Subject: interactive plush puppy in a self-opening gift box

Hello,

We sell children's gifts online and want an interactive plush puppy for ages four and up. It arrives in a gift box and winds the box open from inside. After that it is a pet. It shuffles its front paws about once a second each, wags its tail at least twice a second, and sits up to beg. It answers to speech, a stroke on the head, a tickled belly and a press on the back. We plan 300,000 a year.

The box is settled: 240 wide, 240 deep and 270 mm high inside. A tubular spindle stands up from its base, 10 mm outside and 6 inside, with three even slots 2.5 wide and 4.5 deep in its end. Its top is 17 mm above the floor that the puppy sits on. It needs 0.2 N m at 15 rpm or more. A fixed 3 mm pin, 16.5 mm high, tells the puppy that it is in the box. You choose where the two stand under it.

Begging means tilting back at least 20 degrees within 2 s, then staying up silently. Weight is 800 g at most with cells. Use household cells, 9 V nominal and 5.5 W in play.

Our last toy came back because parcels were dropped and children held on to moving limbs. So: ten drops of 800 mm in its box, 30 N any way on any paw, and a 10 N pat on the crown without tipping. EN 71-1 and EN 62115 apply. Eyes and nose must hold a 90 N pull, and the cells need a tool to reach, with no loose screw.

We can pay 12 euros ex works. The maker casts zinc, sews, stamps, turns, moulds plastics and rubber, winds springs, prints and assembles boards, and buys motors and hardware from the usual toy suppliers.

Regards,
Product manager

**Design reasoning**

**Four movements on 5.5 watts**

The brief asks for four movements: paws, tail, begging and the box's drum. The obvious layout is a motor for each. A toy motor of the 130 size takes 0.49 A under load, which is 4.4 W from 9 V. Two running together take 8.8 W, over the limit, and each needs its own gears and bridge out of 12 euros. I use one motor and let its direction choose. Paws and tail move either way, forward also turns the drum, and reverse also lifts the body.

For the cells I compare six AA with six AAA. AA would add about 70 g and make the row some 90 mm long instead of 66. The belly opening is only 91.5 mm long, and the drum drive, the power switch and the box pin need its front end. Six AAA in series it is.

The motor gives 2 mN m at 8,000 rpm. A 3:1 round belt and spur stages of 12:40, 12:48 and 12:36 make 120:1, so the camshaft turns at 67 rpm. With 60% passed on, it has 2 × 120 × 0.6 = 144 mN m. A further 12:48 pair drives the slow shaft at 17 rpm.

**Paws that can be held**

Each foreleg hangs on a shoulder lever. A cam presses the lever down 20 mm behind the shoulder and raises the paw by 26 degrees, and a spring brings it back. The spring gives 4 N fitted and about 7 N at full lift, at most 15 mm behind the pivot, so with its own weight the leg needs 0.12 N m at most. That is 6 N at the cam, and with the nose's centre 9.8 mm off the shaft it takes 0.06 N m at most. The cams stand half a turn apart, so the peaks don't add.

A child will hold a paw. The cam gear therefore runs free on a sleeve and backs off over six 30 degree detents against a spring of nearly 30 N. I expect it to let go between 0.15 and 0.25 N m, depending on grease. The motor can stall at about 0.3 N m there even on tired cells, so the clutch goes first.

A hand that pulls a leg past its travel meets an 8 mm peg in an arc through the body's side. At worst, 30 N acts at the toes, 91 mm from the shoulder, and the peg stands 14 mm from it: 30 × 91 / 14 = 195 N. On a 2 mm wall that is 195 / (8 × 2) = 12 MPa, easy for ABS.

**Getting up, and staying up silently**

For begging the hind legs stay on the floor and the body turns about the hip. A gear straight onto the hip could run back under the weight unless a stalled motor held it, which hums and drains the cells. A crank and link hold at their dead centres instead. The body's weight makes about 0.31 N m at the hip. The lever is 18 mm, so the link pulls 17 N, and with a 3.4 mm throw the crank needs 59 mN m. Half a crank turn lifts the body 22 degrees in 1.8 s.

On the way down the weight would overrun the motor, so a wrap spring drags on the crank's drum. I estimate 72 to 85 mN m, to be confirmed. On the way up it adds to the weight: (59 + 85) / 4 = 36 mN m at the camshaft, which the motor can spare. If someone pushes the body down, the hip lever's pin should snap out of the link at about 35 N, and the next stroke draws it back in.

The slow shaft carries two sleeves with ramp teeth, one spring between them. In one direction the first drives a mitre pair down to the drum; in the other the second drives the crank. Three ramp teeth, enough for the drum, could let a third of a turn, 1.2 s, go by before the crank moves, and begging would miss its 2 s. The crank and its sleeve therefore have 18 finer ones, which catch within 20 degrees, or 0.2 s. Lifting takes 59 + 85 = 144 mN m, which is 25 N at their mean radius of 5.8 mm; even two teeth, 1.6 wide and 0.7 high, bear that at 11 MPa. The drum's 0.2 N m costs 0.05 at the camshaft. With 0.06 for the paws and 0.015 for the tail, that makes 0.125 of the 0.144 available. The rest has to cover friction in the last two gear pairs.

The tail's slider is moved by an eccentric on the second gear stage, which turns three times as fast as the camshaft. The tail stands on a close-wound spring that folds under a hand, and a sewn tape takes a pull.

**Gears, shafts and shells**

Die-cast gears would take more abuse. With a clutch ahead of the camshaft, moulded ones should do but for two meshes, and they suit the price. Every gear mesh pairs acetal with PA6, and acetal never runs on acetal. Two places are hard when the clutch slips. On the last spur pair, 0.25 N m at a 4.2 mm radius is 60 N on teeth 4.4 wide, about 55 MPa at the root. On the mitre pair, 1 N m at a mean radius of 7.5 mm is 134 N, roughly 80 MPa if one tooth takes it at its tip, which PA6 won't bear for long. Camshaft, slow shaft and hip shaft are C45 square bar, sawn and turned at the ends, so torque passes without keys or pins; only the slow gear sits on a knurl.

The body is two ABS shells with 2 mm walls. A horizontal seam can't pass through both the shoulders at 56 mm and the hips at 37, so I split it left and right and draw the pivots' bores sideways. The right shell takes everything; the left is a lid with six screws. I prefer screws to snaps because of the drops. Posts on both shells carry the gearbox.

The skull is also ABS, in a front and a rear half. Eyes and nose are screwed from inside it, and the rims of eyes and muzzle clamp the fur. The screws reach 6.4 mm into their posts, 4.3 of it with full thread: 90 N over π × 2.2 × 4.3 = 30 mm² is 3 MPa. Only the eyes are polycarbonate, clear lenses welded to black carriers; for skull, muzzle and nose ABS is cheaper and sufficient.

The forelegs are sprung, so they can't carry a pat. I make the hind feet long instead. Their cores reach 79 mm ahead of the hip, and the neck's centre is 78 ahead, so a pat straight down falls just inside the soles. When the puppy begs, the crown comes back almost over the hip.

**Fur, wires and putting it together**

The skins are sewn away from the toy and pulled on. At the belly, a screwed ring traps the hem and also takes the battery door's hooks. The door's M2.5 screw is held by a retainer.

Motor, cells and board all ride in the trunk, so no wire crosses a moving joint. The head has a copper foil for touch and a microphone, on a plug in the neck with slack for assembly. Two tact switches sense belly and back, and a plunger feels the box's pin. Two more switches find the paws' home and tell sitting from begging. The motor has its own fuse and a shunt, so the controller can cut a stall. At full load it takes 0.49 A, and a resettable fuse for 0.5 A could trip when warm. I use one for 0.65 A: at 40 °C it holds about a fifth less, 0.52 A, and from 1.3 A it trips. That barely backs up the controller when the motor stalls at 1.35 A on new cells.

The order is gearbox, then chassis on the battery box, then right shell, left shell, body skin and ring. The head closes round the neck and its nape is sewn shut. Legs and tail follow, then cells and a test of every input. The owner changes the cells; getting into the body means opening seams.

**Check against the brief**

- Box: met, about 205 × 210 × 240 mm sitting, in 240 × 240 × 270. The spindle stands 60 mm ahead of the hips and 4 mm right of the centre line, the pin 29.4 mm to its left and 0.5 mm behind.
- Mass: met, 717 g with cells, of 800.
- Supply: 9 V nominal, met. Motor and logic take 4.7 W. The speaker's peaks add up to 1.6 W, so 5.5 W depends on average loudness: to be tested. The controller must hold the speaker to 0.8 W while the motor runs.
- Paws and tail: met with 6.4 V at the motor, 1.1 steps and 3.3 wags a second for the 1 and 2 asked. New cells give more, so the controller must pulse the motor down.
- Begging: met by calculation, with 6.4 V at the motor. The coupling engages within 0.2 s, and the body is 20 degrees back after 144 degrees of the crank's turn, 1.44 s: 1.64 s from the command. The full 22 degrees take 1.8 s from engagement and are held without current. Tired cells are to be tested.
- Drum: 16.7 rpm with 6.4 V at the motor. The torque margin there is only 13%, before friction in the last two gear pairs. That friction has to be worked out, and the 0.2 N m is to be tested, on tired cells too. The dog's ribs reach 3.4 mm into the spindle's slots.
- Box pin: it presses the plunger by about 1.4 mm; met if the switch bought closes within that.
- Speech and touch: inputs provided; sensitivity through the fur is to be tested.
- 30 N on paws: the body's wall holds the peg by calculation. On a raised paw, 30 N at the toes makes about 150 N at the cam and bends the 3 mm camshaft to some 460 MPa, close to its yield, so the shaft must be thicker or get a bearing beyond the cam. Sideways, 30 N puts 2.7 N m on the shoulder's 5 mm long hexagonal seat and its screw, which is still to be calculated. Whole legs are to be tested.
- 90 N on eyes and nose: screws hold by calculation; the lens welds are to be tested.
- Pat: I estimate 13 N before it tips; to be tested.
- Drops: to be tested.
- EN 71-1 and EN 62115: to be tested. The door needs a tool and keeps its screw.
- 12 euros: not costed; pieces, labour and moulds for 300,000 a year must be added up before release. One motor, moulded gears, sawn shafts and ABS shells serve it.

Two more weak spots are mine to watch. The mitre pair may lose teeth if the drum jams often, and the last spur pair is loaded hard too: both need larger teeth, and then a life test with the clutch slipping. In a trunk above about 45 °C, where the motor's fuse holds only 0.49 A, it may still trip at full load, and on tired cells a stall takes only 0.96 A, which may not trip it and is left to the controller: both are to be tested. A thermal cut-out at the motor must take over the stall, so that the fuse can be larger.

design.py (build123d, millimetres) builds the pieces and their assembly, and ends with product, the parts list, where each made piece names the folder of its shop programs. Its other words: bodies: what moves as one, the first standing still; joins: how the copies of a body hold; joints: a tree, each at 0 in the pose drawn; stops: copies that meet at the end of a range; loops: pins that close a linkage; couples: gears, screws, belts and cables; followers: pushed along until they touch; springs: their two ends; cables: drawn only; order: each copy with the way it comes from, and how far; show: about six seconds of the product at work; along: threaded on before the wire is fixed; pushed: stays until it is moved on; slings: cloth or cord fast to two bodies; yearly: how many are made in a year; spec: the ratings, loads, sizes and flows of such a product; drives: what moves each axis; tools: tool points with their payload. Part 1 of 3:

FILE: design.py
"""Interactive plush puppy pet"Princess": an interactive plush puppy. One motor shuffles its forelegs, wags its tail, lifts it to beg and turns the gift box's drum."""

import functools
import math
from bisect import bisect
from collections import namedtuple
from itertools import accumulate

from build123d import *


# A cushion is half of a sewn shape. Its outline lies in the seam's plane, and it rises to `high` over `crown`.
# full: 2 is elliptic, 4 nearly square. A swell (u, v, reach in u, reach in v, height) is a mound or a dent in it.
Cushion = namedtuple("Cushion", "outline high full crown swells", defaults=[()])


def both_sides(half):
    """A whole outline from its right half, which starts and ends on the centre line."""
    return (*half, *((-u, v) for u, v in half[-2:0:-1]))


def polar(start, length, angle):
    return (start[0] + length * math.cos(math.radians(angle)), start[1] + length * math.sin(math.radians(angle)))


def bearing(a, b):
    return math.degrees(math.atan2(b[1] - a[1], b[0] - a[0]))


# ---------------------------------------------------------------- Frames and axes
FRONT = Plane.XZ.location  # drawn from the front: X across, Y up, Z toward the nose
SIDE = Plane.YZ.location  # drawn from the side: X to the rear, Y up, Z toward the puppy's left
LEFT, RIGHT = 1, -1
NECK_Y, HEAD_ROLL = -26, 7
HEAD = Pos(-2, NECK_Y, 137) * Rot(0, HEAD_ROLL, 0) * FRONT
UPRIGHT = HEAD.inverse() * Pos(0, NECK_Y, 0) * FRONT  # the body's x and z, as the head's pieces see them
SHOULDER, HIP = (-10, 56), (52, 37)  # y and z
FORELEG_X, HIND_X = 55, 56  # the legs' seams
TAIL_Y, TAIL_Z = 80, 69.5
PAW_SWING, BEG_SWING, TAIL_SWING = 26, 22, 20
# A peg on each leg runs in an arc in the body's side, whose ends take a hand's force off levers and cams
Stop = namedtuple("Stop", "axis reach way swing tip")  # tip: the x at which the peg ends, inside the wall all along its arc
STOPS, STOP_D = {"foreleg": Stop(SHOULDER, 14, 305, -PAW_SWING, 37.5), "hind": Stop(HIP, 18, 180, BEG_SWING, 40)}, 8

# ---------------------------------------------------------------- Plush
PLUSH = 1.0  # backing and pile, drawn pressed flat
PINCH, LAP = 0.3, 3  # how deep a rim presses into the fur, and how far it reaches over the cut edge
HEAD_OUTLINE = both_sides(((0, -87), (20, -84), (40, -75), (58, -63), (71, -48), (80, -30), (84, -7), (83, 14), (75, 39), (58, 63), (37, 79), (17, 84), (0, 85)))
FACE = Cushion(HEAD_OUTLINE, 60, 2.4, (0, 0), ((0, -47, 27, 23, 12), (0, -10, 14, 30, 2), *((s * 46, -54, 24, 15, 5) for s in (1, -1)), *((s * 30, -24, 22, 17, -3) for s in (1, -1))))
NAPE = Cushion(HEAD_OUTLINE, 62, 2.15, (0, 0))
THROAT = ((-36, -81), (-18, -81), (-5, -80.5), (10, -79.5), (25, -77), (40, -72.5), (56, -68), (56, -100), (-36, -100))  # where the chin meets the chest
BELLY_Z, FLOOR_Z = 15, 14.65  # the floor is moulded low by its draft, so that it meets the belly panel at the sides
COLLAR_LINE = ((NECK_Y - 17, 100), (NECK_Y - 17, 62), (NECK_Y - 6, 70), (NECK_Y + 12, 81), (NECK_Y + 17, 100))
TRUNK = Cushion(((28, 0), (66, 0), (86, 6), (93, 28), (93, 52), (88, 74), (68, 86), (30, 88), (-4, 87), (-29, 79), (-43, 63), (-47, 44), (-42, 26), (-27, 8), (-2, 0)), 46, 3.3, (28, 44), ((-46, 40, 26, 60, -11),))  # side view
FORELEG_OUTLINE = ((-46, -56), (-35, -56), (-27, -56), (-25, -44), (-13, -33), (2, -27), (14, -18), (20, -2), (15, 12), (0, 16), (-14, 10), (-24, -1), (-34, -11), (-45, -19), (-60, -21), (-73, -27), (-78, -42), (-75, -56), (-60, -56))
FORELEG_OUTER = Cushion(FORELEG_OUTLINE, 16, 2.7, (-34, -32), ((-48, -52, 42, 28, 10), (2, 4, 22, 22, 4)))
FORELEG_INNER = Cushion(FORELEG_OUTLINE, 9, 3.4, (-46, -41), ((-56, -45, 27, 33, 40), (-30, -19, 14, 15, 8), (-15, -8, 11, 10, 4)))
HIND_OUTLINE = ((-14, -37), (12, -37), (26, -37), (32, -20), (32, 6), (19, 24), (0, 29), (-17, 24), (-26, 12), (-32, -4), (-46, -13), (-64, -16), (-79, -19), (-86, -27), (-85, -37), (-72, -37), (-44, -37))  # its long foot carries a pat on the head
HIND_OUTER = Cushion(HIND_OUTLINE, 17, 2.5, (-10, -16), ((-38, -28, 40, 20, 14),))
HIND_INNER = Cushion(HIND_OUTLINE, 9, 4, (-10, -14))
TAIL = Cushion(((12, -7), (22, -4), (27, 11), (26, 28), (20, 41), (11, 46), (11, 34), (7, 24), (2, 14), (6, 7), (10, 1)), 10, 2.1, (16, 13))
TAIL_TAPE = ((3, 5.2), (12, 14), (6, 20), (-4, 10))
PIVOT_HOLE_D = 15  # in the plush, round shoulders and hips
# The ears are limp: one stands out, the other hangs.
EAR_AT = {LEFT: Pos(70, -63, 170) * Rot(0, 0, 21) * Rot(-15, 0, 0) * FRONT, RIGHT: Pos(-62, -57, 198) * Rot(0, 0, -18) * Rot(-34, 0, 0) * FRONT}
LEFT_EAR = ((-43, 27), (-32, 36), (-15, 39), (1, 38), (16, 32), (30, 20), (36, 3), (35, -16), (30, -29), (22, -41), (7, -47), (-3, -44), (-8, -30), (-11, -14), (-15, 1), (-23, 11), (-37, 17))
RIGHT_EAR = ((42, 12), (36, 22), (20, 24), (1, 27), (-20, 30), (-32, 26), (-39, 13), (-44, -4), (-45, -17), (-40, -28), (-30, -34), (-15, -31), (-3, -25), (10, -18), (27, -11), (40, -3))
EAR_FRONT = {LEFT: Cushion(LEFT_EAR, 12, 2.3, (5, 12), ((-20, 26, 20, 14, 6), (14, -16, 6, 24, -3))), RIGHT: Cushion(RIGHT_EAR, 13, 2.3, (-6, 2), ((24, 6, 20, 16, 4),))}
EAR_BACK = {LEFT: Cushion(LEFT_EAR, 10, 2.3, (5, 12)), RIGHT: Cushion(RIGHT_EAR, 10, 2.3, (-6, 2))}
EAR_ROOT = {  # where each ear's back is cut away and sewn to the head
    LEFT: ((-50, 0), (-25, -22), (-8, -25), (-1, -25), (3, -16), (3.5, -4), (0, 9), (-6, 21), (-16, 29.5), (-27, 32.5), (-38, 30), (-50, 28)),
    RIGHT: ((50, 17), (38, 18), (29, 21), (18, 19), (7, 12), (1, 1), (0, -9), (4, -15.5), (12, -17), (24, -26), (50, -10)),
}
BLAZE = both_sides(((0, -22), (9, -17), (16, -5), (20, 10), (22, 26), (24, 42), (22, 56), (16, 70), (0, 73)))
CHEST_PATCH = both_sides(((0, 19), (10, 20), (19, 28), (26, 40), (27, 53), (14, 54), (0, 54)))
BROW = ((31, 14), (38, 15), (45, 13), (51.5, 8.5), (50, 14), (43, 18.5), (35, 19), (31, 18))
SATIN, BOW_AT = 0.5, (-3, 66)  # its stripes are print, and left off
BOW_WING = Cushion(((4.5, 4), (10, 7), (23, 11), (26, 10), (26, 0), (21, -9), (12, -17), (8, -16), (3, -9), (5, -2)), 7, 2.4, (14, -3), ((9, -1, 5, 2.5, -2.5), (17, -6, 2.5, 8, -1.5)))
BOW_KNOT = Cushion(((0, -2.5), (4, -2.5), (4, 2.5), (0, 2.5), (-4, 2.5), (-4, -2.5)), 4.5, 2.6, (0, 0))
TUFT_AT, TUFT_T, TUFT_LOCKS, TUFT_ROOT = (-6, 79), 1.0, 16, (3.2, 9)
TUFT_TIPS = {"long": ((3, 19), (8, 22), (13, 19), (20, 21), (22, 13), (26, 8)), "short": ((5, 15), (9, 17), (14, 15), (18, 14), (21, 9), (22, 4))}

# ---------------------------------------------------------------- Face and ornaments
EYE = ((17, -27), (24, -36), (34, -39), (46, -36), (54.5, -27.5), (55, -19), (49, -12), (41, -8.5), (31, -8.5), (23, -14), (16.5, -20))
EYE_BALL_AT, EYE_BALL_R = (20, -18.5, 7.3), 55  # the sphere of the lens's face
EYE_RIM, EYE_WALL, LENS_T, IRIS_T, LASH_T = 1.2, 1.5, 1.2, 0.3, 2.6
EYE_POST, EYE_PEG, EYE_SEAT_Z, PEG_D = (35, -22), (44, -24), 38.5, 2.4
PUPIL_AT, PUPIL_D = (32, -18), 23
LASH = ((33, -10), (41, -10), (48, -13), (53, -19), (55.5, -24), (61, -22), (65, -17.5), (59, -17), (64.5, -14), (64, -9), (58.5, -13), (56.5, -11.5), (56.5, -7.5), (51, -8.5), (43, -5), (33, -6.5))
LASH_BALL_AT, LASH_BALL_R = (21.5, -4.5, -13.5), 70.5  # the sphere that the face follows there
MUZZLE_V, MUZZLE_Z, MUZZLE_WALL = -39, 60.5, 1.6
MUZZLE_PEGS = ((-10, 0), (10, 0))
MUZZLE = Cushion(both_sides(((0, -7), (3, -9.5), (9, -11), (16, -8), (19, 0), (15, 8), (7, 10), (0, 10))), 16, 2.5, (0, 0))
NOSE, NOSE_AT = Cushion(both_sides(((0, -5), (4.5, -4), (7.5, 0.5), (6, 5), (0, 6))), 7, 2.5, (0, 0)), (0, -1, 12.5)
TONGUE, TONGUE_AT = Cushion(both_sides(((0, -7.5), (5.5, -6.5), (7.5, -1), (7, 7), (0, 7))), 9.5, 3.4, (0, 0), ((0, 1, 1.6, 6, -0.8), (0, 6, 12, 7, 2))), (0, -11.5, -4)
TIARA_BALL_AT, TIARA_BALL_R, TIARA_T, TIARA_RELIEF, DISH = (0, 6, -48), 110.5, 1.8, 1.0, 0.7
# Leaves of one half: u, v, length, width, direction.
TIARA_LEAVES = ((15.5, 47, 9.5, 6, 100), (20.5, 43.5, 9.5, 6, 55), (13.8, 39.5, 9.5, 6, 112), (20.5, 37, 10.5, 6, 35), (27.5, 39, 13, 7.5, 52), (34, 37.5, 13, 7.5, 45), (40.5, 35.5, 12, 7, 40), (46, 32.5, 9, 5.5, 38), (50, 30, 8, 5, 35), (53.5, 26.5, 6.5, 4.5, 5),
                (25, 30.5, 9, 5.5, -15), (31.5, 29.5, 9, 5.5, -25), (37.5, 28, 9, 5.5, -36), (42.5, 26.5, 8.5, 5.5, -46), (47, 25, 7.5, 5, -50), (51, 23.5, 6, 4.5, -50))
TIARA_STEMS = (((0, 29), (14, 30), (25, 34), (39, 31.5), (51, 26.5)), ((13, 30), (16.5, 36), (17, 43)), ((8, 27), (20, 27), (31, 25.5), (41, 23.5)))
TIARA_BEADS = ((32.5, 23.5), (37, 22.5), (41, 22))
HEART = both_sides(((0, 28), (4, 34), (10, 40.5), (12, 46), (7, 50.5), (2, 48), (0, 46)))
HEART_HOLE = both_sides(((0, 33), (2.5, 36), (7.5, 41.5), (8.5, 45), (5.5, 47.5), (2.5, 44), (0, 40)))
BONE_V, GEM_V = 28.5, 49.5
NECKLACE_Y, NECKLACE_R, NECKLACE_T = -3, 44.4, 1.8  # the upright cylinder that it lies on
NECKLACE_LEAVES = ((17, 51.5, 12, 6, 215), (19.5, 46, 14, 7.5, 250), (25.5, 46.5, 13, 7, 285), (28, 53, 9, 6.5, 335))
NECKLACE_CHAINS = ((45, (15, 50.5), 4), (39.5, (16.5, 45), 5))  # height of the middle link, last link, links a side
NECKLACE_BAND, NECKLACE_BONE_V = ((8, 53), (12, 53), (23, 54), (33, 55.5), (38, 57)), 53.3
LINK_D = 4.4

# ---------------------------------------------------------------- Mouldings in general
DRAFT, CONE = 0.6, 1  # on flat walls, on round ones
WALL, SKULL_WALL, SHELL_WALL = 1.6, 2, 2
RUN, PRESS, SEAT, END_PLAY = 0.25, 0.05, 0.08, 0.2  # running fit, press on a knurl, press on a square shaft or tab, play along a shaft
PILOT, CLEAR, HEAD_ROOM, BOSS_D, BOSS_GRIP, SPIGOT = 2.1, 2.9, 5.4, 8.8, 3, 1.2  # for 2.6 mm screws
SMALL_PILOT, SMALL_CLEAR = 1.7, 2.5  # for 2.2 mm screws
SKULL_SCREWS = tuple((s * u, v) for u, v in ((54, 48), (63, -38)) for s in (1, -1))
MIC_AT, MIC_Z, MIC_D, FOIL_V = (0, 12), 55, 8, (68, 78)  # the touch foil lies under the crown
NECK_W, NECK_WALL, NECK_FLANGE, SHELF_Z, SHELF_T, SHELF_W, SHELF_RIB, SHELF_RIB_X = 24, 2.4, 32, 91.5, 2, 44, 24, 18
REAR_SHELF_W = 90  # it ties the nape across the trunk's opening
NECK_GUSSET = 22  # the neck's rear wall runs on this far to each side
NECK_SOCKET, NECK_SOCKET_Z = (4, 7, 8), 86  # a 3-way wire-to-wire socket of 1.25 pitch, inside the neck
SHELL_SCREWS = ((-35, 57), (-22, 72), (5, 80.9), (83, 48), (81, 25), (-33.7, 30))
PIVOT_D, PIVOT_BOSS_D, PIVOT_X = 9, 13, (35.2, 45.7)  # shoulders and hips
SPEAKER_AT, SPEAKER_D, SPEAKER_X, SPEAKER_T, STRAP_SPAN, STRAP_SLANT = (44, 59), 28, 36, 5, 36, 35
BACK_BUTTON_Y, BELLY_PLATE_Z, BUTTON_D, BUTTON_H, BUTTON_FLOAT = 46, 42, 12, 3.2, 0.5
BACK_SEAT, BELLY_SEAT = 83, -41  # z and y of the flats behind them
TAIL_PIN_Z, TAIL_RIBS = 57.5, (59, 73.4)

# ---------------------------------------------------------------- Gear train, 120:1 to the camshaft and 480:1 to the slow shaft
Stage = namedtuple("Stage", "module pinion wheel")
FIRST, SECOND, THIRD, FOURTH = Stage(0.5, 12, 40), Stage(0.5, 12, 48), Stage(0.7, 12, 36), Stage(0.7, 12, 48)
SHIFT, BACKLASH = 0.3, 0.06  # pinions are shifted out and wheels in; each tooth is thinned
MITRE_TEETH, MITRE_HUB_D, MITRE_FACE, MITRE_BACK = 12, 12.4, (5.9, 9), 10.2  # module 1.5; its teeth and its back lie this far from the apex
PULLEY_D, PULLEY_W, BELT_D, BELT_X = {"motor": 6.6, "large": 19.8}, 4, 1.6, -24.8  # on the belt's centre line
GROOVE_ANGLE = 40  # the round belt wedges in it


def centres(stage):
    return stage.module * (stage.pinion + stage.wheel) / 2


LEVER_REACH = 20
CAM = polar(SHOULDER, LEVER_REACH, 0)
SLOW = polar(CAM, centres(FOURTH), 211)
WAG = polar(CAM, centres(THIRD), 35)
IDLER = polar(WAG, centres(SECOND), -42)
INPUT = polar(IDLER, centres(FIRST), 12)
MOTOR = polar(INPUT, 17, -18)
CASE_X, PARTING = 22, -4
CASE_IN = CASE_X - WALL
CASE_FRONT, CASE_REAR, CASE_FLOOR, CASE_BACK = -27, 73, 26.4, 71.5
CASE_ROOM = ((CASE_FRONT, 37.3), (-16, CASE_FLOOR), (0, CASE_FLOOR), (11, 38), (11, 41.8), (CASE_REAR, 41.8), (CASE_REAR, CASE_BACK), (40, CASE_BACK), (32, 79.2), (17, 79.2), (-15, 64.7), (CASE_FRONT, 53))
CASE_SCREWS = ((-8, 72.6), (62, 75.8), (-24.6, 28.8), (66, 37.5))  # the first three also sit on the shells' posts
CASE_FEET, FOOT_T = (((25.6, -15.7), 28.2), ((-25.6, -15.7), 28.2), ((25.6, 69.5), 42)), 2  # place and height of the battery box's three posts
SHAFT_SQ, SLOW_SQ, HIP_SQ, PIN_D, JOURNAL_D, KEYED = 3, 5, 4, 2, 6.4, 0.05  # KEYED: the play of a square hole that slips onto its shaft
SLOW_ROUND, SLOW_KNURL, SLOW_JOURNAL_D, SLOW_BOSS_X = 4.8, 4.5, 8, -24
STUB_D, STUB_X = 5.2, 36  # the gearbox's stubs carry the shoulder levers until the shells close
# Where each set of teeth lies across the body
FIRST_WHEEL, SECOND_PINION, SECOND_WHEEL, THIRD_PINION = (-12, -9), (-6.4, 0.8), (-3.6, 0.4), (0.4, 8.4)
THIRD_WHEEL, FOURTH_PINION, FOURTH_WHEEL, SLIDER_X = (4.2, 8.2), (-20.2, -14.8), (-19.8, -15.4), (-8, -4.2)
PIN_FROM = {WAG: -12, IDLER: -17.6, INPUT: -27}
PIN_LENGTH = {WAG: 24, IDLER: 24, INPUT: 32}
CLUTCH_SEAT, DETENT_X, COLLAR_X, CLUTCH_JOURNAL_D = 1.6, 6.7, 17.2, 6
DETENTS, DETENT_R, DETENT_H, DETENT_SLOPE = 6, (6, 8.6), 1, 30
RAMP_R, RAMP_H, RAMP_X, SLEEVE_T, SLEEVE_L, SLEEVE_SQ = (3.7, 5.5), 1.3, (-4, 11.5), 1.5, 5.1, SLOW_SQ + 0.2  # the one-way couplings; their floors on mitre gear and crank
RISE_H = 0.7
RISE_RAMPS = (18, (5, 6.7), RISE_H, 1.3, 0.3)  # the crank's finer teeth, which catch within 20 degrees: number, ring, height, width at foot and top
GRIP = 6.5  # the straight length of a square seat
CRANK_D, CRANK_PIN_D, CRANK_BOSS_X, LINK_X, HIP_ARM_X = 12, 5, 16, (22.4, 25.4), (25.7, 29)
LINK_W, LINK_BOW, LINK_SLOT, LINK_RAIL, LINK_LIP, LINK_RAMP = 6.4, (14, -4.5), 14, 2.35, 0.7, 14
BRAKE_D, BRAKE_WIRE, BRAKE_TURNS, BRAKE_PITCH, BRAKE_LEG, BRAKE_FREE = 14, 1, 3, 1.05, 13, 68  # its drum opens the wrap spring by BRAKE_FREE degrees
PUSH_NUT_D, PUSH_NUT_T, SEAT_FLOOR = {2.5: 8, 3: 10}, 1.2, 1.5  # by the round end that it grips
HIP_ARM, HIP_HEEL, HIP_GUIDE_X, HIND_PLATE, HIND_TOE = 18, (8.5, -2), 33.4, 3, 79
SEATED, BEGGING = (math.dist(SLOW, polar(HIP, HIP_ARM, 90 + a)) for a in (0, BEG_SWING))
THROW, LINK_LENGTH, LINK_SLANT = (SEATED - BEGGING) / 2, (SEATED + BEGGING) / 2, bearing(SLOW, polar(HIP, HIP_ARM, 90))
CAM_BASE, CAM_NOSE, CAM_X, CAM_HUB, HOME_LIFT = 4.5, 3.5, (29, 33), 3.4, 2
CAM_REACH = CAM_BASE + LEVER_REACH * math.sin(math.radians(PAW_SWING))
LEVER_DEPTH, LEVER_TIP, LEVER_ROOT_R, LEG_SPRING_ARM, LEG_SPRING_Z = 7, 3, 3, 15, 25
LEG_HEX, LEG_RIB, LEG_WEB = 7.4, 11, 8.5  # across the flats that drive a foreleg; the heights of its rib and of the web to its stop peg
TAIL_ARM, TAIL_KNOB_D, ECCENTRIC_D, SLIDER_Z = 7, 3, 10, (65, 69)
TAIL_COIL_D, TAIL_WIRE, TAIL_COIL_Y, TAIL_COIL_Z, TAIL_STUB, TAIL_CORE_Y = 5, 0.7, (3.1, 15), 0.5, 3.8, 17  # from the tail's pivot
TAIL_FREE = 180  # the tail's spring is wound so many degrees tighter than it is drawn, so that its stubs open it by 0.2 in all
SHAFT_CORNER, SHAFT_CHAMFER = 0.2, 0.3
Shaft = namedtuple("Shaft", "width shoulders ends")  # each end is a list of (diameter, how far along the shaft it reaches)
SHAFTS = {
    "cam": Shaft(SHAFT_SQ, (SEAT_FLOOR - CAM_X[1], CAM_X[1] - SEAT_FLOOR), ([(2.5, -35.5)], [(2.5, 35.5)])),
    "slow": Shaft(SLOW_SQ, (RAMP_X[0] + END_PLAY, RAMP_X[1] - END_PLAY), ([(SLOW_ROUND, PARTING - MITRE_BACK), (SLOW_KNURL, -21.5)], [(SLOW_ROUND, 18)])),
    "hip": Shaft(HIP_SQ, (-HIND_X, HIND_X), ([(3, -60)], [(3, 60)])),
}
WAG_THROW = TAIL_ARM * math.sin(math.radians(TAIL_SWING))
DOG_AT, DOG_D, DOG_SHAFT_D, DOG_SQ, DOG_Z, BUSH_D = (PARTING, SLOW[0]), 14, 7.6, 5, (12.6, 22.2), 10.4
SWITCH_W, SWITCH_H, SWITCH_OUT = 6, 7.5, 3.5  # the detector switches
TACT_H, TACT_OUT = 3.6, 1.4
Spring = namedtuple("Spring", "outer wire coils free fitted")
SPRINGS = {
    "leg": Spring(7, 0.6, 10, 28, SHOULDER[1] - CAM_BASE - LEVER_DEPTH - LEG_SPRING_Z),
    "clutch": Spring(8.1, 0.9, 6, 25.5, CLUTCH_SEAT - FOURTH_PINION[1]),
    "coupling": Spring(10.6, 0.6, 4, 14, RAMP_X[1] - RAMP_X[0] - 2 * (RAMP_H + SLEEVE_T)),
    "cell": Spring(5.5, 0.5, 3, 7, 4),
}

# ---------------------------------------------------------------- Battery box for six AAA cells (IEC LR03, 10.5 x 44.5)
CELL_L, CELL_PITCH, CELL_Y, CELL_Z = 44.3, 11, 12, 19.3
CELL_WAYS = (1, -1, 1, -1, 1, -1)  # where plus points: one string of six
CONTACT_T, CONTACT_H, CONTACT_TAB, CONTACT_PIP = 0.38, 10, 3.4, 0.5
BAY_X = (CELL_L + SPRINGS["cell"].fitted + CONTACT_PIP) / 2 + CONTACT_T
BAY_Y = (CELL_Y - CELL_PITCH / 2, CELL_Y + 5.5 * CELL_PITCH)
BEZEL_Z, STANDOFF_D, TAB_PLAY = (BELLY_Z - PLUSH - WALL, BELLY_Z - PLUSH), 6, 0.15
ROOF_Z, FLANGE_Z, FLANGE_X = 24.8, 16.95, 34
OPENING_X, OPENING_Y = 27.4, (-16.5, 75)
BEZEL_SCREWS, DOOR_SCREW, DOOR_TABS = tuple((s * 30.5, y) for s in (1, -1) for y in (14, 62)), (30.5, 39.5), (27, 52)
DOOR_HINGE_X, DOOR_BOSS_D, INSERT_Z = -30.5, 8, 20.4
POWER_AT, BASE_SWITCH_AT, LEG_SPRING_Y = (-19, -6), (25.4, -7.5), SHOULDER[0] + LEG_SPRING_ARM
BOARD_AT, BOARD_SIZE, BOARD_T = (0, 36, 30.3), (46, 52), 1.6
Plug = namedtuple("Plug", "edge y pins pitch")  # JST PH has a pitch of 2, JST SH of 1. The motor takes the outer pins of three, so that its plug and the supply's can't be swapped
PLUGS = {
    "power": Plug(RIGHT, 22, 2, 2), "motor": Plug(RIGHT, 32.5, 3, 2), "right switches": Plug(RIGHT, 42.5, 4, 1),
    "left switches": Plug(LEFT, 21, 4, 1), "head": Plug(LEFT, 29, 3, 1), "speaker": Plug(LEFT, 36, 2, 1), "beg": Plug(LEFT, 42.5, 2, 1),
}
BOARD_HOLES = tuple((u, v) for v in (-22, 22) for u in (-19.5, 19.5))


# ================================================================ Shapes that many pieces share
def smooth(corners, count):
    """`count` points at even steps round a polygon whose corners are rounded off."""
    ring = [Vector(p) for p in corners]
    for _ in range(4):
        ring = [a * f + b * (1 - f) for a, b in zip(ring, ring[1:] + ring[:1]) for f in (0.75, 0.25)]
    ring.append(ring[0])
    run = [0, *accumulate((b - a).length for a, b in zip(ring, ring[1:]))]
    spots = [(bisect(run, s := run[-1] * k / count) - 1, s) for k in range(count)]
    return [ring[i] + (ring[i + 1] - ring[i]) * ((s - run[i]) / (run[i + 1] - run[i])) for i, s in spots]


def loop(points, tangent=True):
    """A smooth closed curve through points, in four stretches."""
    n, q = len(points), len(points) // 4
    at = lambda k: points[k % n]
    way = lambda k: ((at(k + 1) - at(k - 1)) * 8 - at(k + 2) + at(k - 2)) / 12
    return Wire([Edge.make_spline([at(k + i) for i in range(q + 1)], [way(k), way(k + q)] if tangent else None, parameters=list(range(q + 1)), scale=False) for k in range(0, n, q)])


def face_up(wire):
    face = Face(wire)
    return face if face.normal_at().Z > 0 else -face


def patch(corners, hand=1, grow=0.0):
    """A flat face with a flowing outline, `grow` larger all round; hand -1 gives its mirror image."""
    ring = smooth([(hand * u, v) for u, v in corners[::hand]], 4 * len(corners))
    out = lambda k: (ring[(k + 1) % len(ring)] - ring[k - 1]).cross(Vector(0, 0, 1)).normalized()
    return face_up(loop([p + out(k) * grow for k, p in enumerate(ring)]))


def polygon(corners, radius=0.0):
    face = face_up(Wire.make_polygon(corners))
    return face.fillet_2d(radius, face.vertices()) if radius else face


def rect(u0, u1, v0, v1, radius=0.0):
    return polygon(((u0, v0), (u1, v0), (u1, v1), (u0, v1)), radius)


def square(width, at=(0, 0)):
    return rect(at[0] - width / 2, at[0] + width / 2, at[1] - width / 2, at[1] + width / 2)


def hexagon(across):
    return polygon([polar((0, 0), across / math.sqrt(3), 60 * k) for k in range(6)])


def disc(at, d, hand=1):
    return Pos(hand * at[0], at[1]) * Face(Wire.make_circle(d / 2))


def drop(a, ra, b, rb):
    """Two circles and their tangents."""
    way, lean = bearing(a, b), 90 - math.degrees(math.asin((ra - rb) / math.dist(a, b)))
    p = [polar(a, ra, way + lean), polar(a, ra, way - lean), polar(b, rb, way - lean), polar(b, rb, way + lean)]
    ends = [Edge.make_three_point_arc(p[0], polar(a, ra, way + 180), p[1]), Edge.make_three_point_arc(p[2], polar(b, rb, way), p[3])]
    return face_up(Wire([ends[0], Edge.make_line(p[1], p[2]), ends[1], Edge.make_line(p[3], p[0])]))


def peg_at(limb, share=0.0, axis=(0, 0)):
    """Where a limb's stop peg stands after a share of its swing."""
    stop = STOPS[limb]
    return polar(axis, stop.reach, stop.way + share * stop.swing)


def stop_slot(limb):
    """The arc that the peg sweeps, with 0.5 of room all round."""
    stop, r = STOPS[limb], STOP_D / 2 + 0.5
    flank = lambda out: [polar(stop.axis, stop.reach + out, stop.way + share * stop.swing) for share in (0, 0.5, 1)]
    tips = [polar(peg_at(limb, end, stop.axis), r, stop.way + end * stop.swing + math.copysign(90, stop.swing * (end - 0.5))) for end in (0, 1)]
    inner, outer = flank(-r), flank(r)
    return face_up(Wire([Edge.make_three_point_arc(*p) for p in (outer, (outer[2], tips[1], inner[2]), inner[::-1], (inner[0], tips[0], outer[0]))]))


def leaf(u, v, length, width, way):
    """A drop that is round at its tip and narrow at its stalk."""
    stalk = max(width / 5, 0.6)
    return drop(polar((u, v), stalk - length / 2, way), stalk, polar((u, v), (length - width) / 2, way), width / 2)


def stroke(points, width):
    """Strips of even width from point to point."""
    return [drop(a, width / 2, b, width / 2) for a, b in zip(points, points[1:])]


def prism(face, z0=-100, z1=100):
    """A face of the XY plane drawn straight from z0 to z1."""
    return Solid.extrude(Pos(0, 0, z0) * face.face(), (0, 0, z1 - z0))


def taper(face, z0, z1, draft=DRAFT):
    """The same with draft: the face is true at z0, and narrows toward z1 (or widens, if the draft is negative)."""
    rim = face.face().outer_wire()
    far = rim.offset_2d(-abs(z1 - z0) * math.tan(math.radians(draft)), kind=Kind.INTERSECTION)
    return Solid.make_loft([Pos(0, 0, z0) * rim, Pos(0, 0, z1) * far], ruled=True)


def rod(at, d, z0, z1, draft=0.0):
    """A round post or hole from z0 to z1; with draft, d holds at z0."""
    place, length = Plane((*at, z0), x_dir=(0.6, 0.8, 0), z_dir=(0, 0, z1 - z0)), abs(z1 - z0)
    return Solid.make_cone(d / 2, d / 2 - length * math.tan(math.radians(draft)), length, place) if draft else Solid.make_cylinder(d / 2, length, place)


def hub(d, z0, z1, draft=0.0):
    return rod((0, 0), d, z0, z1, draft)


def mouth(d, z, way, at=(0, 0), size=0.3):
    """The lead-in of a hole that runs on from z in the direction `way`."""
    return rod(at, d + 2 * size, z, z + way * (size + 0.1), 45)


def journal(d, z0, z1, at=(0, 0), size=0.3):
    """A round seat with a lead-in at its free end, z1."""
    short = z1 - math.copysign(size, z1 - z0)
    return rod(at, d, z0, short).fuse(rod(at, d, short, z1, 45))


def bore(d, z0, z1, land=4):
    """A running hole: straight in its middle, and opening by its draft toward both ends."""
    low, high = (z0 + z1 - land) / 2, (z0 + z1 + land) / 2
    return [hub(d, low, high), hub(d, low, z0, -CONE), hub(d, high, z1, -CONE), mouth(d, z0, 1, size=0.4)]


def ball(at, radius, hand=1):
    """A sphere whose poles and seam lie away from what is cut from its front."""
    return Pos(hand * at[0], at[1], at[2]) * Rot(0, 90, 0) * Rot(90, 0, 0) * Solid.make_sphere(radius)


@functools.cache
def contours(shape, inset=0.0, side=1):
    """A cushion's sections, from its seam to its crown, `inset` under its outer face."""
    rim, crown, steps = smooth(shape.outline, 48), Vector(shape.crown), 16
    way = 360 / len(rim) * math.copysign(1, sum((a - crown).cross(b - crown).Z for a, b in zip(rim, rim[1:])))
    start = sum(((p - crown).rotate(Axis.Z, -way * i) for i, p in enumerate(rim)), Vector()) / len(rim)

    def spot(i, angle):
        edge = rim[i] + (crown + start.rotate(Axis.Z, way * i) - rim[i]) * (angle / (math.pi / 2)) ** 5  # round at the crown
        c, s = abs(math.cos(angle)), abs(math.sin(angle))
        out, up = (t / (c**shape.full + s**shape.full) ** (1 / shape.full) for t in (c, s))
        p = crown + (edge - crown) * (out * (1 - 0.03 * up))  # it leans in from the seam: the draft
        high = shape.high + sum(h * math.exp(-((((p.X - u) / a) ** 2 + ((p.Y - v) / b) ** 2) ** 1.5)) for u, v, a, b, h in shape.swells)
        return Vector(p.X, p.Y, up * high)

    rings = []
    for k in range(steps):
        angle = math.radians(87) * k / (steps - 1)
        ring = [spot(i, angle) for i in range(len(rim))]
        normals = [(ring[(i + 1) % len(rim)] - ring[i - 1]).cross(spot(i, angle + 0.01) - p).normalized() for i, p in enumerate(ring)]
        normals = [(Vector(n.X, n.Y, n.Z if k else 0) * math.copysign(1, n.Z)).normalized() for n in normals]
        ring = [p - n * inset for p, n in zip(ring, normals)]
        if k == steps - 1:  # the crown is a flat ring
            flat = Plane(sum(ring, Vector()) / len(ring), z_dir=sum(normals, Vector()))
            ring = [p.project_to_plane(flat) for p in ring]
        rings.append(loop([Vector(p.X, p.Y, side * p.Z) for p in ring], tangent=k < steps - 1))
    return rings


@functools.cache
def cushion(shape, inset=0.0, side=1):
    """The solid cushion, on the side of its seam's plane that `side` names."""
    return Solid.make_loft(contours(shape, inset, side))


def skin(shape, inset=0.0, side=1):
    """A cushion's faces, without the flat one at its seam."""
    return [face for face in cushion(shape, inset, side).faces() if face.center().Z * side > 0.01]


@functools.cache
def hollow(shape, outer, inner, side=1):
    """The layer of a cushion between two insets, open at the seam."""
    rim = Face(contours(shape, outer, side)[0], [contours(shape, inner, side)[0]])
    return Solid(Shell([*skin(shape, outer, side), *skin(shape, inner, side), rim])).fix()


@functools.cache
def stuffed(plus, minus, inset):
    """Two cushions as one solid."""
    return Solid(Shell(skin(plus, inset, 1) + skin(minus, inset, -1))).fix()


def on_face(at, inset=0.0):
    """The place that is tangent to the face over the point `at`."""
    point, normal = max(cushion(FACE, inset, 1).find_intersection_points(Axis((*at, 0), (0, 0, 1))), key=lambda hit: hit[0].Z)
    return Plane(point, x_dir=Vector(0, 1, 0).cross(normal), z_dir=normal).location


def screw_boss(at, side, screwed, seam=0.0, reach=70.0, inside=True):
    """A tube across a seam, and its holes. One half takes the screw's head and a recess, the other its thread and a spigot."""
    z = lambda depth: seam + side * depth
    tube = rod(at, BOSS_D, z(0), z(reach), -CONE if inside else CONE)
    if screwed:
        return [tube], [rod(at, 5.2, z(0), z(SPIGOT + 0.1)), rod(at, CLEAR, z(0), z(BOSS_GRIP)), rod(at, HEAD_ROOM, z(BOSS_GRIP), z(reach + 1), -CONE)]
    return [tube, journal(5, z(0), z(-SPIGOT), at)], [rod(at, PILOT - 0.1, z(-SPIGOT), z(8), -CONE), rod(at, HEAD_ROOM, z(8), z(reach + 1), -CONE)]


def involute(module, teeth, shift):
    """Root, middle and tip of a flank: (radius, half the tooth's angle)."""
    pitch, pressure = module * teeth / 2, math.radians(20)
    base, root, tip = pitch * math.cos(pressure), pitch + module * (shift - 1.25), pitch + module * (shift + 0.9)
    roll = lambda r: math.tan(a := math.acos(min(base / r, 1))) - a
    thick = module * (math.pi / 2 + 2 * shift * math.tan(pressure)) - BACKLASH
    start = max(base, root)
    radii = [root] * (root < base - 0.05) + [start if root < base - 0.05 else root, (start + tip) / 2, tip]
    return [(r, math.degrees(thick / (2 * pitch) + roll(pitch) - roll(r))) for r in radii]


def toothed(flank, teeth, phase):
    """The outline of a gear with a tooth at the angle `phase`."""
    edges = []
    for k in range(teeth):
        up, down, ahead = ([polar((0, 0), r, phase + 360 * n / teeth + s * a) for r, a in flank] for n, s in ((k, -1), (k, 1), (k + 1, -1)))
        edges += [Edge.make_line(*p[:2]) for p in (up, down) if len(p) > 3] + [Edge.make_three_point_arc(*p[-3:]) for p in (up, down)]
        edges += [Edge.make_line(up[-1], down[-1]), Edge.make_line(down[0], ahead[0])]
    return face_up(Wire(edges))


def meshing(phase, teeth, at, mate_teeth, mate_at):
    """The phase at which a gear's mate takes its teeth."""
    way = bearing(at, mate_at)
    return way + 180 + 180 / mate_teeth - (phase - way) * teeth / mate_teeth


def pinion(stage, phase=0.0):
    return toothed(involute(stage.module, stage.pinion, SHIFT), stage.pinion, phase)


def wheel(stage, phase=0.0):
    return toothed(involute(stage.module, stage.wheel, -SHIFT), stage.wheel, phase)


def web_recess(stage, inner_d, floor, face):
    """The ring that is cored out between a wheel's hub and its rim."""
    return hub(stage.module * (stage.wheel - 9), face, floor, 5).cut(hub(inner_d, face, floor, -5))


def mitre_teeth(phase=0.0):
    """A mitre gear's teeth, with the apex at the origin and the large end toward +Z. The flank is that of the back cone's spur gear."""
    pitch, slant = MITRE_TEETH / 2, math.sqrt(0.5)
    flank = [(pitch + (up := (r - pitch / slant) * slant), pitch - up, a / slant) for r, a in involute(1, MITRE_TEETH / slant, 0)]
    ends = [Pos(0, 0, z) * toothed([(r * z / depth, a) for r, depth, a in flank], MITRE_TEETH, phase).outer_wire() for z in MITRE_FACE]
    return Solid.make_loft(ends, ruled=True)


def ramps(count=3, ring=RAMP_R, high=RAMP_H, foot=3.6, top=0.9):
    """Ramp teeth on z = 0. Turned over, they are their own mate."""
    with BuildPart() as teeth:
        with BuildSketch(Plane.YZ.offset(ring[0])):
            Polygon((0.03, 0), (foot, 0), (top, high), (0.03, high), align=None)
        extrude(amount=ring[1])
        add(hub(2 * ring[1] - 0.2, 0, high), mode=Mode.INTERSECT)
    return [Rot(0, 0, 360 * k / count) * teeth.part for k in range(count)]


def detents(grow=0.0):
    """The slip clutch's teeth, on z = DETENT_X."""
    top, foot = 0.4 + grow / 5, 0.4 + grow / 5 + DETENT_H / math.tan(math.radians(DETENT_SLOPE))
    with BuildPart() as tooth:
        with BuildSketch(Plane.YZ.offset(DETENT_R[0] - grow)):
            Polygon((-foot, DETENT_X), (foot, DETENT_X), (top, DETENT_X + DETENT_H + grow / 5), (-top, DETENT_X + DETENT_H + grow / 5), align=None)
        extrude(amount=DETENT_R[1] - DETENT_R[0] + 4 * grow)
    return [Rot(0, 0, 360 * k / DETENTS) * tooth.part for k in range(DETENTS)]


# ================================================================ Plush
def neck_opening(grow):
    """The trunk's cross-section, where it enters the back of the head."""
    top = max(v for _, v in TRUNK.outline) - TRUNK.crown[1]
    half = [(TRUNK.high * math.cos(a) ** (2 / TRUNK.full), TRUNK.crown[1] + top * math.sin(a) ** (2 / TRUNK.full)) for a in map(math.radians, (0, 10, 25, 40, 55, 70, 82))]
    return UPRIGHT * patch(both_sides(((0, 20), (TRUNK.high, 20), *half, (0, TRUNK.crown[1] + top))), grow=grow)


def eye_window(hand, grow):
    return patch(EYE, hand, EYE_RIM + grow)


def muzzle_window(grow):
    return Pos(0, MUZZLE_V) * patch(MUZZLE.outline, grow=grow)


def openings(name, grow=0.0):
    """What is cut out of a panel, seen square to its seam."""
    hole = lambda at, d: disc(at, d + 2 * grow)
    pivot = lambda at, peg, r: drop(at, PIVOT_HOLE_D / 2 + grow, peg, r + grow)
    notch = lambda corners: Face(Wire.make_polygon(corners).offset_2d(grow, kind=Kind.INTERSECTION)) if grow else polygon(corners)
    slit = lambda: notch(((-0.6, 0), (0.6, 0), (0.6, 40), (-0.6, 40)))  # lets a leg's sock pass the hub, and is stitched shut last
    return {
        "face": lambda: [eye_window(LEFT, grow - LAP), eye_window(RIGHT, grow - LAP), muzzle_window(grow - LAP), notch(THROAT)],
        "nape": lambda: [neck_opening(grow - PINCH)],
        "body": lambda: [*(pivot(stop.axis, peg_at(limb, 0.5, stop.axis), 8.7) for limb, stop in STOPS.items()), notch(COLLAR_LINE), hole((TAIL_Y + 7.5, TAIL_Z + 1), 8)],
        "foreleg": lambda: [pivot((0, 0), peg_at("foreleg"), STOP_D / 2 + 0.8), slit()],
        "hind": lambda: [pivot((0, 0), peg_at("hind"), STOP_D / 2 + 0.8), slit()],
        "tail": lambda: [hole((10, TAIL_COIL_Z), 7.5)],
        "left ear": lambda: [patch(EAR_ROOT[LEFT], grow=grow)],
        "right ear": lambda: [patch(EAR_ROOT[RIGHT], grow=grow)],
        "none": lambda: [],
    }[name]()


def make_panel(shape, side, cut="none", thick=PLUSH):
    """One stretched panel of head, ear, leg, tail or bow."""
    with BuildPart() as panel:
        add(hollow(shape, 0, thick, side))
        for face in openings(cut):
            add(prism(face), mode=Mode.SUBTRACT)
    return panel.part


def make_body_panel(side):
    with BuildPart() as panel:
        add(make_panel(TRUNK, side, "body"))
        add(prism(rect(-100, 120, -50, BELLY_Z)), mode=Mode.SUBTRACT)
    return panel.part


@functools.cache
def belly_outline():
    """The trunk where its flat underside begins, in the body's x and y."""
    half = Wire([e for face in (SIDE * cushion(TRUNK, 0, 1)).faces() if face.center().X > 1 and (cut := face.intersect(Plane.XY.offset(BELLY_Z))) for e in cut.edges()])
    points = sorted((half.position_at(k / 24) for k in range(25)), key=lambda p: p.Y)
    return both_sides(tuple((p.X, p.Y) for p in points))


def belly_opening():
    with BuildSketch() as opening:
        add(rect(-OPENING_X, OPENING_X, *OPENING_Y, 3))
        for x, y in BEZEL_SCREWS:
            add(drop((x * 0.8, y), STANDOFF_D / 2 + 0.3, (x, y), STANDOFF_D / 2 + 0.3))
        add(drop((20, DOOR_SCREW[1]), DOOR_BOSS_D / 2 + 0.4, DOOR_SCREW, DOOR_BOSS_D / 2 + 0.4))
        for y in DOOR_TABS:
            add(rect(DOOR_HINGE_X - 2, 0, y - 5, y + 5, 1))
    return opening.sketch


def make_belly_panel():
    with BuildPart() as panel:
        with BuildSketch():
            add(patch(belly_outline()))
            add(belly_opening(), mode=Mode.SUBTRACT)
        extrude(amount=PLUSH)
    return panel.part


def make_applique(outline, hand=1):
    """The blaze or a brow, sewn onto the face."""
    with BuildPart() as piece:
        add(hollow(FACE, -PLUSH, 0))
        add(prism(patch(outline, hand)), mode=Mode.INTERSECT)
    return piece.part


def chest(shape):
    """A piece of the trunk, as the front sees it."""
    return FRONT.inverse() * SIDE * shape


def make_chest_patch():
    with BuildPart() as piece:
        for side in (LEFT, RIGHT):
            add(chest(hollow(TRUNK, -PLUSH, 0, side)) & prism(patch(CHEST_PATCH), 0, 60))
    return piece.part


def bow_wing(hand):
    flip = lambda p: (hand * p[0], *p[1:])
    return BOW_WING._replace(outline=tuple(map(flip, BOW_WING.outline[::hand])), crown=flip(BOW_WING.crown), swells=tuple(map(flip, BOW_WING.swells)))


def make_bow_back():
    with BuildPart() as back:
        with BuildSketch():
            add([patch(BOW_WING.outline, hand) for hand in (LEFT, RIGHT)])
            Rectangle(20, 5.2)
        extrude(amount=SATIN)
    return back.part


def tuft_outline(kind):
    tips, (r0, r1) = TUFT_TIPS[kind], TUFT_ROOT
    notches = [((a[0] + b[0]) * 0.24 + 3, (a[1] + b[1]) * 0.24) for a, b in zip(tips, tips[1:])]
    return [(r0, 0.3), (r1, -0.2), (r1 + 7, 1), *[p for pair in zip(tips[::-1], [*notches[::-1], (r0, 7)]) for p in pair]]


def make_tuft():
    """One pompom of long-pile fur on a round backing. Its hairs are drawn as locks"""
    r = TUFT_ROOT[1] + 0.5
    with BuildPart() as tuft:
        with BuildSketch(Plane.XZ):
            Polygon((0, -PINCH), (TUFT_ROOT[0], -0.4), (r, -1), (r, 0.6), (0, 1.6), align=None)
        revolve(axis=Axis.Z)
        for k in range(TUFT_LOCKS):
            with BuildSketch(Plane.XZ.rotated((0, 0, 360 * k / TUFT_LOCKS))):
                add(polygon(tuft_outline("short" if k % 2 else "long")))
            extrude(amount=TUFT_T / 2, both=True)
    return tuft.part


@functools.cache
def make_wadding(limb, half, side=LEFT):
    """Polyester fibre between a limb's core and its outer (1) or inner (-1) panel."""
    if side == RIGHT:
        return mirror(make_wadding(limb, half, LEFT), Plane.XY)
    outer, inner, core = {
        "foreleg": lambda: (FORELEG_OUTER, FORELEG_INNER, [make_foreleg_core(LEFT), hub(8, -5, 2), prism(openings(limb)[0], -20, -3)]),
        "hind": lambda: (HIND_OUTER, HIND_INNER, [make_hind_core(LEFT), hub(max(PUSH_NUT_D.values()) + 1, -2, 4.5), prism(openings(limb)[0], -20, -2)]),
        "tail": lambda: (TAIL, TAIL, [make_tail_core(), Pos(0, TAIL_COIL_Z) * Rot(0, 90, 0) * hub(TAIL_COIL_D + 0.4, 0, TAIL_COIL_Y[1] + 0.2), prism(polygon(TAIL_TAPE), -SATIN / 2, SATIN / 2), prism(openings("tail")[0])]),
    }[limb]()
    with BuildPart() as wadding:
        add(cushion(outer if half > 0 else inner, PLUSH, half))
        add(core, mode=Mode.SUBTRACT)
    return max(wadding.solids(), key=lambda s: s.volume)


# ================================================================ Face and ornaments
def layer(face, at, r0, r1, hand=1):
    """What an outline cuts from the front of a spherical shell."""
    with BuildPart() as piece:
        add([prism(f, 25, 80) for f in face.faces()])
        add(ball(at, r1, hand), mode=Mode.INTERSECT)
        add(ball(at, r0, hand), mode=Mode.SUBTRACT)
    return piece.part


def drawn(outline, z0=35, z1=70):
    """A flowing outline drawn along Z with draft: `outline(grow)` is true half way."""
    return Solid.make_loft([Pos(0, 0, z) * outline(grow).outer_wire() for z, grow in ((z0, 0.22), (z1, -0.22))], ruled=True)


def eye_ball(depth, hand):
    return ball(EYE_BALL_AT, EYE_BALL_R - depth, hand)


def make_eye_carrier(hand):
    """Black, for rim, lash and pupil. Its screw draws the rim onto the fur; a pocket locates the lens, and a step in it the iris."""
    post, peg = ((hand * u, v) for u, v in (EYE_POST, EYE_PEG))
    back = LENS_T + IRIS_T + EYE_WALL
    with BuildPart() as carrier:
        add([drawn(functools.partial(eye_window, hand)) & eye_ball(0, hand), drawn(functools.partial(patch, LASH, hand), 38, 62) & ball(LASH_BALL_AT, LASH_BALL_R + LASH_T, hand)])
        add([prism(patch(EYE, hand, grow), 35, 70) - eye_ball(depth, hand) for grow, depth in ((0.05, LENS_T), (-0.7, LENS_T + IRIS_T))], mode=Mode.SUBTRACT)
        add(cushion(FACE, PINCH, 1), mode=Mode.SUBTRACT)
        add(drawn(lambda grow: eye_window(hand, grow - LAP)) & eye_ball(back, hand), mode=Mode.SUBTRACT)
        add([stem & eye_ball(back - 0.5, hand) for stem in (rod(post, 5.2, EYE_SEAT_Z, 70, -CONE), rod(peg, PEG_D, EYE_SEAT_Z - WALL, 70, -CONE))])
        add(rod(post, PILOT + 0.1, EYE_SEAT_Z, EYE_SEAT_Z + 16, DRAFT), mode=Mode.SUBTRACT)
    return carrier.part


def iris_outline(hand, grow=0.0):
    return (patch(EYE, hand, grow - 0.8) - disc(PUPIL_AT, PUPIL_D - 2 * grow, hand)).faces().sort_by(SortBy.AREA)[-1]


def make_iris(hand):
    """Satin, shut in under the lens. White and sparkles are its print, and left off."""
    return layer(iris_outline(hand), EYE_BALL_AT, EYE_BALL_R - LENS_T - IRIS_T, EYE_BALL_R - LENS_T, hand)


def make_lens(hand):
    """One clear dome, welded to the carrier round its margin."""
    return layer(patch(EYE, hand, -0.05), EYE_BALL_AT, EYE_BALL_R - LENS_T, EYE_BALL_R, hand)


def face_under_muzzle(inset):
    return Pos(0, -MUZZLE_V, -MUZZLE_Z) * cushion(FACE, inset, 1)


def make_muzzle():
    """One moulding with the tongue. Its rim follows the face, and clamps the fur."""
    with BuildPart() as muzzle:
        add([cushion(MUZZLE, 0, 1), Pos(TONGUE_AT) * cushion(TONGUE, 0, 1)])
        add(face_under_muzzle(PINCH), mode=Mode.SUBTRACT)
        add([cushion(MUZZLE, MUZZLE_WALL, 1), rod(NOSE_AT[:2], 6, 5, 20)], mode=Mode.SUBTRACT)
        add([rod(at, PEG_D, -WALL, MUZZLE.high - 2.6, -CONE) for at in MUZZLE_PEGS])
    return muzzle.part


def make_nose():
    """Its post passes through the muzzle, and the screw draws both onto the skull."""
    with BuildPart() as nose:
        add(Pos(NOSE_AT) * cushion(NOSE, 0, 1))
        add(cushion(MUZZLE, 0, 1), mode=Mode.SUBTRACT)
        add(rod(NOSE_AT[:2], 5.2, 0, MUZZLE.high + 1, -CONE))
        add(rod(NOSE_AT[:2], PILOT + 0.1, 0, 13, 0.8), mode=Mode.SUBTRACT)
        add([Pos(s * 3, -2.2, NOSE_AT[2] + NOSE.high + 0.3) * Solid.make_sphere(1.7) for s in (1, -1)], mode=Mode.SUBTRACT)  # nostrils
    return nose.part


def bone(at, length, knob, apart=4.4):
    with BuildSketch() as outline:
        with Locations(at):
            Rectangle(length - knob, knob * 1.15)
            with GridLocations(length - knob, apart, 2, 2):
                Circle(knob / 2)
    return outline.sketch


def dishes(leaves):
    """The hollows inside the rims of a half's leaves, and of their mirror images."""
    return [leaf(s * u, v, length - 1.7, width - 1.7, 90 + s * (way - 90)) for u, v, length, width, way in leaves if width > 5 for s in (1, -1)]


def make_tiara():
    """The gem is relief in the same moulding, and its colour is left off."""
    r = TIARA_BALL_R
    with BuildSketch() as lace:
        add([f for points in TIARA_STEMS for f in stroke(points, 2.2)] + [leaf(*spec) for spec in TIARA_LEAVES] + [disc(at, 3.4) for at in TIARA_BEADS])
        add([leaf(u, v, length - 3.6, width - 3, way) for u, v, length, width, way in TIARA_LEAVES], mode=Mode.SUBTRACT)
        mirror(about=Plane.YZ)
    with BuildSketch() as emblem:
        add(patch(HEART))
        add(patch(HEART_HOLE), mode=Mode.SUBTRACT)
        add([leaf(0, GEM_V, 12, 8.5, 90), bone((0, BONE_V), 20, 6)])
    with BuildPart() as tiara:
        add(prism((lace.sketch + emblem.sketch).face(), 25, 80))
        add(ball(TIARA_BALL_AT, r + TIARA_T + TIARA_RELIEF), mode=Mode.INTERSECT)
        add(ball(TIARA_BALL_AT, r), mode=Mode.SUBTRACT)
        sunk, top = r + TIARA_T, r + TIARA_T + TIARA_RELIEF
        add([layer(face, TIARA_BALL_AT, sunk, top + 1) for face in (bone((0, BONE_V), 17, 3), leaf(0, GEM_V + 0.2, 9.8, 6.5, 90))], mode=Mode.SUBTRACT)
        add(layer(Sketch() + dishes(TIARA_LEAVES), TIARA_BALL_AT, top - DISH, top + 1), mode=Mode.SUBTRACT)
        add([layer(leaf(0, GEM_V + 0.4, length, width, 90), TIARA_BALL_AT, sunk - 0.5, high) for length, width, high in ((8.2, 5.2, top), (4.6, 2.8, top + 0.6))])  # the gem and its table
    return tiara.part


def upright(radius):
    """A cylinder round the chest."""
    return Solid.make_cylinder(radius, 80, Plane((0, 0, -NECKLACE_Y), x_dir=(0, 0, -1), z_dir=(0, 1, 0)))

def make_necklace():
    links = [(at[0] * k / count, low + (at[1] - low) * (k / count) ** 2) for low, at, count in NECKLACE_CHAINS for k in range(count + 1)]
    with BuildSketch() as lace:
        add(stroke(NECKLACE_BAND, 3.4) + [leaf(*spec) for spec in NECKLACE_LEAVES] + [disc(at, LINK_D) for at in links])
        add([leaf(u, v, length - 5.4, width - 3.8, way) for u, v, length, width, way in NECKLACE_LEAVES], mode=Mode.SUBTRACT)
        mirror(about=Plane.YZ)
        add(bone((0, NECKLACE_BONE_V), 24, 5.6, 3.6))
    with BuildSketch() as hollows:
        add(dishes(NECKLACE_LEAVES) + [disc((u, v), LINK_D - 2, s) for u, v in links for s in (1, -1) if u < 14 and (u or s > 0)])
        add(bone((0, NECKLACE_BONE_V), 22.2, 3.8, 3.6))
    with BuildPart() as necklace:
        add(prism(lace.sketch.face(), 15, 60))
        add(upright(NECKLACE_R + NECKLACE_T), mode=Mode.INTERSECT)
        add(upright(NECKLACE_R), mode=Mode.SUBTRACT)
        add([prism(face, 15, 60) - upright(NECKLACE_R + NECKLACE_T - DISH) for face in hollows.faces()], mode=Mode.SUBTRACT)
    return necklace.part


# ================================================================ Skull and body shells
def skull_notch(side):
    """Where the trunk enters the head."""
    if side > 0:
        return UPRIGHT * taper(rect(-36, 36, 30, 75), -1, 30, 2)
    rim = neck_opening(2.6).outer_wire()
    return Solid.make_loft([Pos(0, 0, 1) * rim, Pos(0, 0, -70) * neck_opening(1.4).outer_wire()], ruled=True)


def sockets(wall=0.0):
    """The pockets behind both eyes and the muzzle, whose rims clamp the fur on the land round them; with `wall`, the cups round them."""
    cups = [(functools.partial(eye_window, hand), EYE_SEAT_Z) for hand in (LEFT, RIGHT)] + [(muzzle_window, MUZZLE_Z)]
    return [Solid.make_loft([Pos(0, 0, z) * outline(grow + wall).outer_wire() for z, grow in ((floor - wall, -0.5 - LAP), (floor + 25, -0.2 - LAP))], ruled=True) for outline, floor in cups]


def face_holes():
    """Place, floor and size of the holes for the screws and pegs of eyes and muzzle."""
    eyes = [((hand * u, v), EYE_SEAT_Z, d) for hand in (LEFT, RIGHT) for (u, v), d in ((EYE_POST, CLEAR), (EYE_PEG, PEG_D + RUN))]
    return eyes + [((u, MUZZLE_V + v), MUZZLE_Z, d) for (u, v), d in ((NOSE_AT[:2], CLEAR), *((at, PEG_D + RUN) for at in MUZZLE_PEGS))]


def make_skull(side):
    """Side 1 is the front half. Each half carries a ribbed shelf that slides between the neck's two flanges."""
    shape, reach = FACE if side > 0 else NAPE, (SHELF_W if side > 0 else REAR_SHELF_W) / 2
    bosses = [screw_boss(at, side, side < 0) for at in SKULL_SCREWS]
    with BuildPart() as shelf:
        add(taper(rect(-reach, reach, SHELF_Z - SHELF_T / 2, SHELF_Z + SHELF_T / 2), 0, side * 75, -0.55))
        add([taper(rect(x - 0.7, x + 0.7, SHELF_Z, SHELF_Z + SHELF_RIB), 0, side * 75, -0.55) for x in (SHELF_RIB_X, -SHELF_RIB_X)])
        add(taper(rect(-NECK_W / 2 - 0.25, NECK_W / 2 + 0.25, 70, 110), 0, side * (NECK_W / 2 + 0.1)), mode=Mode.SUBTRACT)
    with BuildPart() as inner:
        add([UPRIGHT * shelf.part, *(tubes[0] for tubes, _ in bosses)])
        if side > 0:
            add([*sockets(WALL), rod(MIC_AT, MIC_D + 3, MIC_Z - 4, 70, -CONE)])
        add(cushion(shape, PLUSH + SKULL_WALL / 2, side), mode=Mode.INTERSECT)
    with BuildPart() as skull:
        add(hollow(shape, PLUSH, PLUSH + SKULL_WALL, side))
        add([*inner.solids(), *(spigot for tubes, _ in bosses for spigot in tubes[1:])])
        add([skull_notch(side), *(hole for _, holes in bosses for hole in holes)], mode=Mode.SUBTRACT)
        if side > 0:
            add(sockets(), mode=Mode.SUBTRACT)
            add([rod(at, d, z - WALL, z + 1) for at, z, d in face_holes()], mode=Mode.SUBTRACT)
            add([rod(MIC_AT, MIC_D - 0.3, MIC_Z - 4, MIC_Z), rod(MIC_AT, 5, MIC_Z, MIC_Z + 2.5), rod(MIC_AT, 2, MIC_Z, 70)], mode=Mode.SUBTRACT)
    return skull.part


def under(height, side):
    """All that lies below a level of the floor, which rises from the seam by its draft."""
    return Pos(0, height) * Rot(-side * DRAFT, 0, 0) * prism(rect(-100, 120, -50, 0))


def neck(side, inset=0.0, top=None):
    w = NECK_W / 2 - inset
    return taper(rect(NECK_Y - w, NECK_Y + w, 60, top or SHELF_Z + 3), 0, side * w)


def shell_notches(side):
    """Openings on the seam: floor, tail, buttons."""
    with BuildSketch() as floor:
        add(polygon(((-1, OPENING_Y[0] - 0.4), (OPENING_X, OPENING_Y[0]), (OPENING_X, OPENING_Y[1]), (-1, OPENING_Y[1] + 0.4))))
        add([drop((24, y), STANDOFF_D / 2 + 0.5, (abs(x), y), STANDOFF_D / 2 + 0.3) for x, y in BEZEL_SCREWS])
        if side == LEFT:
            add(drop((22, DOOR_SCREW[1]), DOOR_BOSS_D / 2 + 0.6, DOOR_SCREW, DOOR_BOSS_D / 2 + 0.4))
        else:
            add([polygon(((24, y - 5.1), (2 - DOOR_HINGE_X, y - 4.9), (2 - DOOR_HINGE_X, y + 4.9), (24, y + 5.1))) for y in DOOR_TABS])
    plan = floor.sketch if side > 0 else floor.sketch.mirror(Plane.YZ)
    along = lambda origin, way, length: Solid.make_cylinder(BUTTON_D / 2 + 0.2, length, Plane(origin, x_dir=(0, 0, -side), z_dir=way))
    return [
        SIDE.inverse() * prism(plan, BELLY_Z - 3, BELLY_Z + 3),
        taper(rect(TAIL_Y - 1, 100, SLIDER_Z[0] + 1, TAIL_RIBS[1] - 0.1), -side, side * 9.5),
        along((BACK_BUTTON_Y, BACK_SEAT - 1, 0), (0, 1, 0), 8),
        along((BELLY_SEAT + 1, BELLY_PLATE_Z, 0), (-1, 0, 0), 8),
    ]


def strap_screws():
    return [polar(SPEAKER_AT, s * STRAP_SPAN / 2, STRAP_SLANT) for s in (1, -1)]


def grille():
    return [SPEAKER_AT] + [polar(SPEAKER_AT, r, 360 * k / n) for r, n in ((4.6, 6), (9.2, 12)) for k in range(n)]
